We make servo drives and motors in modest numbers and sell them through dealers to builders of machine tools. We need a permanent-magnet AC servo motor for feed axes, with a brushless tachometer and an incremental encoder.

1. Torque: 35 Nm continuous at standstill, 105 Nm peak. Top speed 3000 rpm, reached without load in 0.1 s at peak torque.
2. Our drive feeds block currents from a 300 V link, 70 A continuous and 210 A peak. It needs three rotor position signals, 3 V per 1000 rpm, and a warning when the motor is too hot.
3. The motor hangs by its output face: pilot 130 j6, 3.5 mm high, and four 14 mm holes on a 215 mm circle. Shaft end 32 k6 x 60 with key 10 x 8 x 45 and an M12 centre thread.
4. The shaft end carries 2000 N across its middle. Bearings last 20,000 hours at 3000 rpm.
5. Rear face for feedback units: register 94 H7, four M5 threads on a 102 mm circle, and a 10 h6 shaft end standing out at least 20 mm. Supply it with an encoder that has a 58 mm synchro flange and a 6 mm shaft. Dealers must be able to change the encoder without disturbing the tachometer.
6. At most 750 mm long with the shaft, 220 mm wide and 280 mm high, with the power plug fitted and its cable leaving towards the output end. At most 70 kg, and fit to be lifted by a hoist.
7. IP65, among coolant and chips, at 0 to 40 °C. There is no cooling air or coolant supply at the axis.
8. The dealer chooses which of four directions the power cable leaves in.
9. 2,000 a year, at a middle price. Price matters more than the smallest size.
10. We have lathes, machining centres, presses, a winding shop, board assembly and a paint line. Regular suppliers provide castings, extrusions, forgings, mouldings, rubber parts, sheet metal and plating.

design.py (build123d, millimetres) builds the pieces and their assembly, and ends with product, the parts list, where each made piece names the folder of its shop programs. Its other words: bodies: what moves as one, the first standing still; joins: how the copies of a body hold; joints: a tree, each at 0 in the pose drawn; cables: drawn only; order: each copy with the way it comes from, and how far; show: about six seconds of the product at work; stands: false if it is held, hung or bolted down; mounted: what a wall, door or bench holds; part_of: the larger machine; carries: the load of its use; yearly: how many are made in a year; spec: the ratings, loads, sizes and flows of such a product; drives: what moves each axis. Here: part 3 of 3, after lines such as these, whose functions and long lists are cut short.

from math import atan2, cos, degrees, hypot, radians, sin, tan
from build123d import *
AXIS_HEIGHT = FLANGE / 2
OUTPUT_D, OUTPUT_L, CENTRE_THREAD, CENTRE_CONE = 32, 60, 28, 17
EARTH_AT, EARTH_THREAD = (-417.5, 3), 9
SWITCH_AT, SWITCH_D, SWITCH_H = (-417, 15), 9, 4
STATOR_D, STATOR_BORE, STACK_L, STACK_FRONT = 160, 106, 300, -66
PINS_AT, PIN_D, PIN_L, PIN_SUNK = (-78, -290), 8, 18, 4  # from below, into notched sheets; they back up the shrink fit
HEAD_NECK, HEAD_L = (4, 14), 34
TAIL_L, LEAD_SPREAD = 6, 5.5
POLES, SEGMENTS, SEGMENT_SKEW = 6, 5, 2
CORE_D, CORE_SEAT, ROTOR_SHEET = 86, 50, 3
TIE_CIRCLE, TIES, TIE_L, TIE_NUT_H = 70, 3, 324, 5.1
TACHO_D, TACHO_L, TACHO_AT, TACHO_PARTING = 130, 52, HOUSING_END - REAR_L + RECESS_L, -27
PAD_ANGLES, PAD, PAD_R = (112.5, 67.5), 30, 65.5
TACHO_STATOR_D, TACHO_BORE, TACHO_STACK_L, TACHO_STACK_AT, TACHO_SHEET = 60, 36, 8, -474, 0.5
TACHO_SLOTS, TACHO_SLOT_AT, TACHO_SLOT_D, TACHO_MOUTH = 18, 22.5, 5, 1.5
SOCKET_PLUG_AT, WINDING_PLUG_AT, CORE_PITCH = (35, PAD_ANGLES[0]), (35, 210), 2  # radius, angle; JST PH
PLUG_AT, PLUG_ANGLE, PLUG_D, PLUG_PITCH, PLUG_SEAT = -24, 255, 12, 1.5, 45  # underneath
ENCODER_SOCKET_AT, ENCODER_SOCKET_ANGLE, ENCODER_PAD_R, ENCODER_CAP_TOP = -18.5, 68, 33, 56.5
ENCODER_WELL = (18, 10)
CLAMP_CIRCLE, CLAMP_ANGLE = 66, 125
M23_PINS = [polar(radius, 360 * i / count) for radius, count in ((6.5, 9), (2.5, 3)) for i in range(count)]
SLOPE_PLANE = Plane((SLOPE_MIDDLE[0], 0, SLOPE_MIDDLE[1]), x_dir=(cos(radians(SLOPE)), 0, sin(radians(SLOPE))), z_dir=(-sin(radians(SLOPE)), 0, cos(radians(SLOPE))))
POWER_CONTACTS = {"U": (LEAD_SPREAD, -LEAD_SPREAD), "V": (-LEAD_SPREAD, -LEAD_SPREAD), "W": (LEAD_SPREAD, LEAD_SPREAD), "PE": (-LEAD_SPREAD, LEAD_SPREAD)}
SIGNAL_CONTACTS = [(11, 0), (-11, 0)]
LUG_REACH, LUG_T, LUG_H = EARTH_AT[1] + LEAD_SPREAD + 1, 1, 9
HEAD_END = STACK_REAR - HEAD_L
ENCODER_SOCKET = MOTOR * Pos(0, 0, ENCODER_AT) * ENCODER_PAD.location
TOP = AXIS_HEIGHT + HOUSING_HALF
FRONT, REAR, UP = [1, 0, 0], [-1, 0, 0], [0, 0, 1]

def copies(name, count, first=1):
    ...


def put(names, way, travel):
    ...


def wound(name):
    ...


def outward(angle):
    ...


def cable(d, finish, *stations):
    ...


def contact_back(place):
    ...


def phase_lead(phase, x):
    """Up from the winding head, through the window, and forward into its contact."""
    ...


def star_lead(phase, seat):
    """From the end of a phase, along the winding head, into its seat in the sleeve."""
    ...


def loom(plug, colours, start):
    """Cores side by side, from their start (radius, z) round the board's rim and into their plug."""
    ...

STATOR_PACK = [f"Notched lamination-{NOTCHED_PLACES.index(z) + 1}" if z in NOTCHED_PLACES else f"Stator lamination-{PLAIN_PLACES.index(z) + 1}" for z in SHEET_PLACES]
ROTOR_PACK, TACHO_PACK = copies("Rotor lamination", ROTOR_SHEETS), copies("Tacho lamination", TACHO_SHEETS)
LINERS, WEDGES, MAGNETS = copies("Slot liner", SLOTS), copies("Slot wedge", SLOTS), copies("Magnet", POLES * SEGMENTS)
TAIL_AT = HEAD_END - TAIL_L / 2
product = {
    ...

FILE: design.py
    # Power: three phases from the cabinet's drive, 300 V link, 61 A at 35 N m and 185 A peak, through the power socket
    # and 10 mm2 leads to the windings, which meet in the star point.
    # Earth: power socket to its own screw in the housing. Thermal switches: in series on the two signal contacts; opening stops the drive.
    # Tachometer: 15 V, under 0.1 A, from the drive through the tacho socket to the board, which returns three Hall signals and 3 V per 1000 rpm.
    # Encoder: 5 V 120 mA from the controller through its own socket. There is no brake and no fan; fuses and the stop circuit are in the cabinet.
    "cables": [
        phase_lead("U", HEAD_END + 6), phase_lead("V", TAIL_AT), phase_lead("W", TAIL_AT),
        star_lead("U", -30), star_lead("V", 90), star_lead("W", 210),
        cable(5, "#9bb52e rubber", ((EARTH_AT[0], EARTH_AT[1] - LUG_REACH, TOP + LUG_H), UP), ((EARTH_AT[0] + 1, -LEAD_SPREAD, TOP + 20), UP),
              ((-396, -LEAD_SPREAD, contact_back(POWER_CONTACTS["PE"])[2]), FRONT), (contact_back(POWER_CONTACTS["PE"]), FRONT)),
        cable(1.2, "white rubber", ((HEAD_END - 2, 11.5, AXIS_HEIGHT + 70), (0, -0.3, 1)), ((HEAD_END - 2, 10.5, TOP - 18), UP), ((HEAD_END - 2, 11, TOP + 18), UP), (contact_back(SIGNAL_CONTACTS[0]), FRONT)),
        cable(1.2, "white rubber", ((HEAD_END - SWITCH_H, 13, AXIS_HEIGHT + 70), (-1, -0.4, 0.6)), ((HEAD_END - 6.5, 10, TOP - 16), UP), ((HEAD_END - 6.5, 10, TOP + 4), UP),
              ((SWITCH_AT[0] + 6, 13, TOP + 9), (-1, 0.3, 0)), ((SWITCH_AT[0] + 1.5, SWITCH_AT[1], TOP), (0, 0, -1))),
        cable(1.2, "white rubber", ((SWITCH_AT[0] - 1.5, SWITCH_AT[1], TOP), UP), ((SWITCH_AT[0] + 2, 6, TOP + 16), (0.2, -1, 0.3)), ((-408, -12, TOP + 24), (1, -0.4, 0.7)), (contact_back(SIGNAL_CONTACTS[1]), FRONT)),
        *loom(SOCKET_PLUG_AT, ("blue", "white", "black", "yellow", "green", "grey", "black", "red"), (PAD_R - 8.1, TACHO_AT + TACHO_PARTING)),
        *loom(WINDING_PLUG_AT, ("black", "yellow", "green", "blue"), (TACHO_SLOT_AT + 3.5, TACHO_STACK_AT - 3)),
        *[cable(1, f"{colour} rubber", *[((ENCODER_SOCKET * Pos(x, y, -depth)).position, outward(ENCODER_SOCKET_ANGLE + 180)) for depth in (0, ENCODER_WELL[1])])
          for (x, y), colour in zip(M23_PINS, ("red", "black", "brown", "green", "grey", "pink", "blue", "white"))],
    ],
    "order": [
        {"group": "stator pack", "steps": [
            {"put": STATOR_PACK[:1]}, *[put(sheet, FRONT, 5) for sheet in STATOR_PACK[1:]],
            put(LINERS, FRONT, STACK_L + 10), wound("Winding U-1"), *map(wound, copies("Outer phase barrier", 2)), wound("Winding V-1"),
            *map(wound, copies("Inner phase barrier", 2)), wound("Winding W-1"), put(WEDGES, FRONT, STACK_L + HEAD_L + 10), put("Star point-1", REAR, 15), put("Thermal switch-1", REAR, 15)]},
        {"group": "rear end", "steps": [
            {"put": ["Rear shield-1"]}, put(["Rear bearing outer-1", "Rear bearing inner-1"], FRONT, 30), put("Bearing retainer-1", FRONT, 15),
            put(copies("Retainer screw", 4), FRONT, 25), put("Shield O-ring-2", FRONT, 15)]},
        {"group": "rotor", "steps": [
            {"put": ["Shaft-1"]}, put("Rotor end plate-1", REAR, 510), *[put(sheet, REAR, 505 - i * ROTOR_SHEET) for i, sheet in enumerate(ROTOR_PACK)], put("Rotor end plate-2", REAR, 205),
            put("Circlip-1", REAR, 200),
            put(copies("Tie rod", TIES), REAR, TIE_L + 10), put(copies("Tie nut", TIES), FRONT, 15), put(copies("Tie nut", TIES, TIES + 1), REAR, 15),
            *[put(magnet, outward(360 / POLES * (i // SEGMENTS) + SEGMENT_SKEW * (i % SEGMENTS)), 20) for i, magnet in enumerate(MAGNETS)],
            wound("Bandage-1"), put("Securing ring-1", FRONT, 125), put("Securing ring-2", REAR, 200),
            put(["Front bearing inner-1", "Front bearing outer-1"], FRONT, 105), put("@rear end", REAR, 150), put("Locknut-1", REAR, 125)]},
        {"group": "front end", "steps": [
            {"put": ["Front shield-1"]}, put("Shaft seal-1", FRONT, 20), put("Wave spring-1", REAR, 35), put("Shield O-ring-1", REAR, 25)]},
        {"group": "tacho stator", "steps": [
            {"put": TACHO_PACK[-1:]}, *[put(sheet, REAR, 5) for sheet in TACHO_PACK[-2::-1]], wound("Tacho winding-1")]},
        {"group": "tacho case", "steps": [
            {"put": ["Tacho housing-1"]}, put("@tacho stator", REAR, 50), put("Tacho O-ring-1", FRONT, 10)]},
        {"group": "tacho rotor", "steps": [
            {"put": ["Tacho hub-1"]}, put("Tacho magnet-1", FRONT, 15), put("Commutation magnet-1", REAR, 10)]},
        {"group": "cover", "steps": [{"put": ["Tacho cover-1"]}, put("Cover O-ring-1", FRONT, 10)]},
        {"group": "encoder", "steps": [
            {"put": ["Encoder plate-1"]}, put("Plate O-ring-1", FRONT, 10), put("Encoder O-ring-1", REAR, 10), put(["Encoder case-1", "Encoder shaft-1", "Encoder socket-1"], REAR, 25),
            *[put(clamp, outward(CLAMP_ANGLE + 120 * i), 20) for i, clamp in enumerate(copies("Synchro clamp", 3))], put(copies("Clamp screw", 3), REAR, 40), put("Coupling-1", FRONT, 20)]},
        {"group": "power socket", "steps": [
            {"put": ["Power socket-1", "Power insert-1", *copies("Power contact", 4), *copies("Signal contact", 2)]}]},
        {"put": ["Housing-1"]}, put("@stator pack", FRONT, 410), put(copies("Stator pin", len(PINS_AT)), outward(270), 25), put("Thermal switch-2", UP, 15),
        put("@rotor", REAR, 510), put(copies("Spring washer", 4), REAR, 25), put(copies("Rear shield screw", 4), REAR, 45),
        put("@front end", FRONT, 110), put(copies("Front shield screw", 4), FRONT, 45),
        put("Lead bush-1", UP, 25), put("Earth lug-1", UP, 15), put("Earth washer-1", UP, 15), put("Earth screw-1", UP, 20),
        put("Plate gasket-1", UP, 15), put("Connector plate-1", UP, 20), put(copies("Connector plate screw", 4), UP, 25),
        put("Elbow gasket-1", UP, 10), put("Power elbow-1", UP, 15), put(copies("Elbow screw", 4), UP, 60),
        put("Power socket gasket-1", FRONT, 15), put("@power socket", FRONT, 20), put(copies("Power socket screw", 4), FRONT, 40),
        put("Lid gasket-1", SLOPE_PLANE.z_dir, 15), put("Elbow lid-1", SLOPE_PLANE.z_dir, 20), put(copies("Lid screw", 2), SLOPE_PLANE.z_dir, 30),
        put("@tacho case", REAR, 120), put(copies("Tacho screw", 4), REAR, 65), put("@tacho rotor", REAR, 110), put("Hub nut-1", REAR, 85),
        put("Tacho board-1", REAR, 85), put(copies("Board screw", 3), REAR, 30),
        put("Tacho socket gasket-1", outward(PAD_ANGLES[0]), 10), put("Tacho socket-1", outward(PAD_ANGLES[0]), 20), put(copies("Tacho socket screw", 4), outward(PAD_ANGLES[0]), 30),
        put("@cover", REAR, 75), put(copies("Cover screw", 4), REAR, 55), put("Adapter gasket-1", REAR, 35), put("Encoder adapter-1", REAR, 40), put(copies("Adapter screw", 4), REAR, 55),
        put("@encoder", REAR, 35), put(copies("Encoder plate screw", 4), REAR, 50), put("Access plug-1", outward(PLUG_ANGLE), 20),
        put(copies("Lifting eye", 2), UP, 50), put("Key-1", UP, 15),
        put("Power cap-1", FRONT, 25), put("Tacho cap-1", outward(PAD_ANGLES[0]), 25), put("Encoder cap-1", outward(ENCODER_SOCKET_ANGLE), 25),
    ],
    "show": [{"move": {"shaft": 90}, "seconds": 0.8}, {"move": {"shaft": 270}, "seconds": 1}, {"move": {"shaft": 1080}, "seconds": 2.2, "steady": True}, {"move": {"shaft": 0}, "seconds": 2}],
    "stands": False,
    "mounted": ["Front shield-1"],
    "carries": [{"on": ["Shaft-1"], "newtons": 2000}],
    "spec": {"grams": 59000, "size": [674, 195, 253], "volts": 300, "ip": 65, "mates": [["Front shield-1", "PCD 215"], ["Shaft-1", "M12"]],
             "loads": [{"on": "Shaft-1", "newtons": 2000, "way": [0, 0, -1], "at": [OUTPUT_L / 2, 0, AXIS_HEIGHT]}, {"joint": "shaft", "newton_metres": 105}]},
}
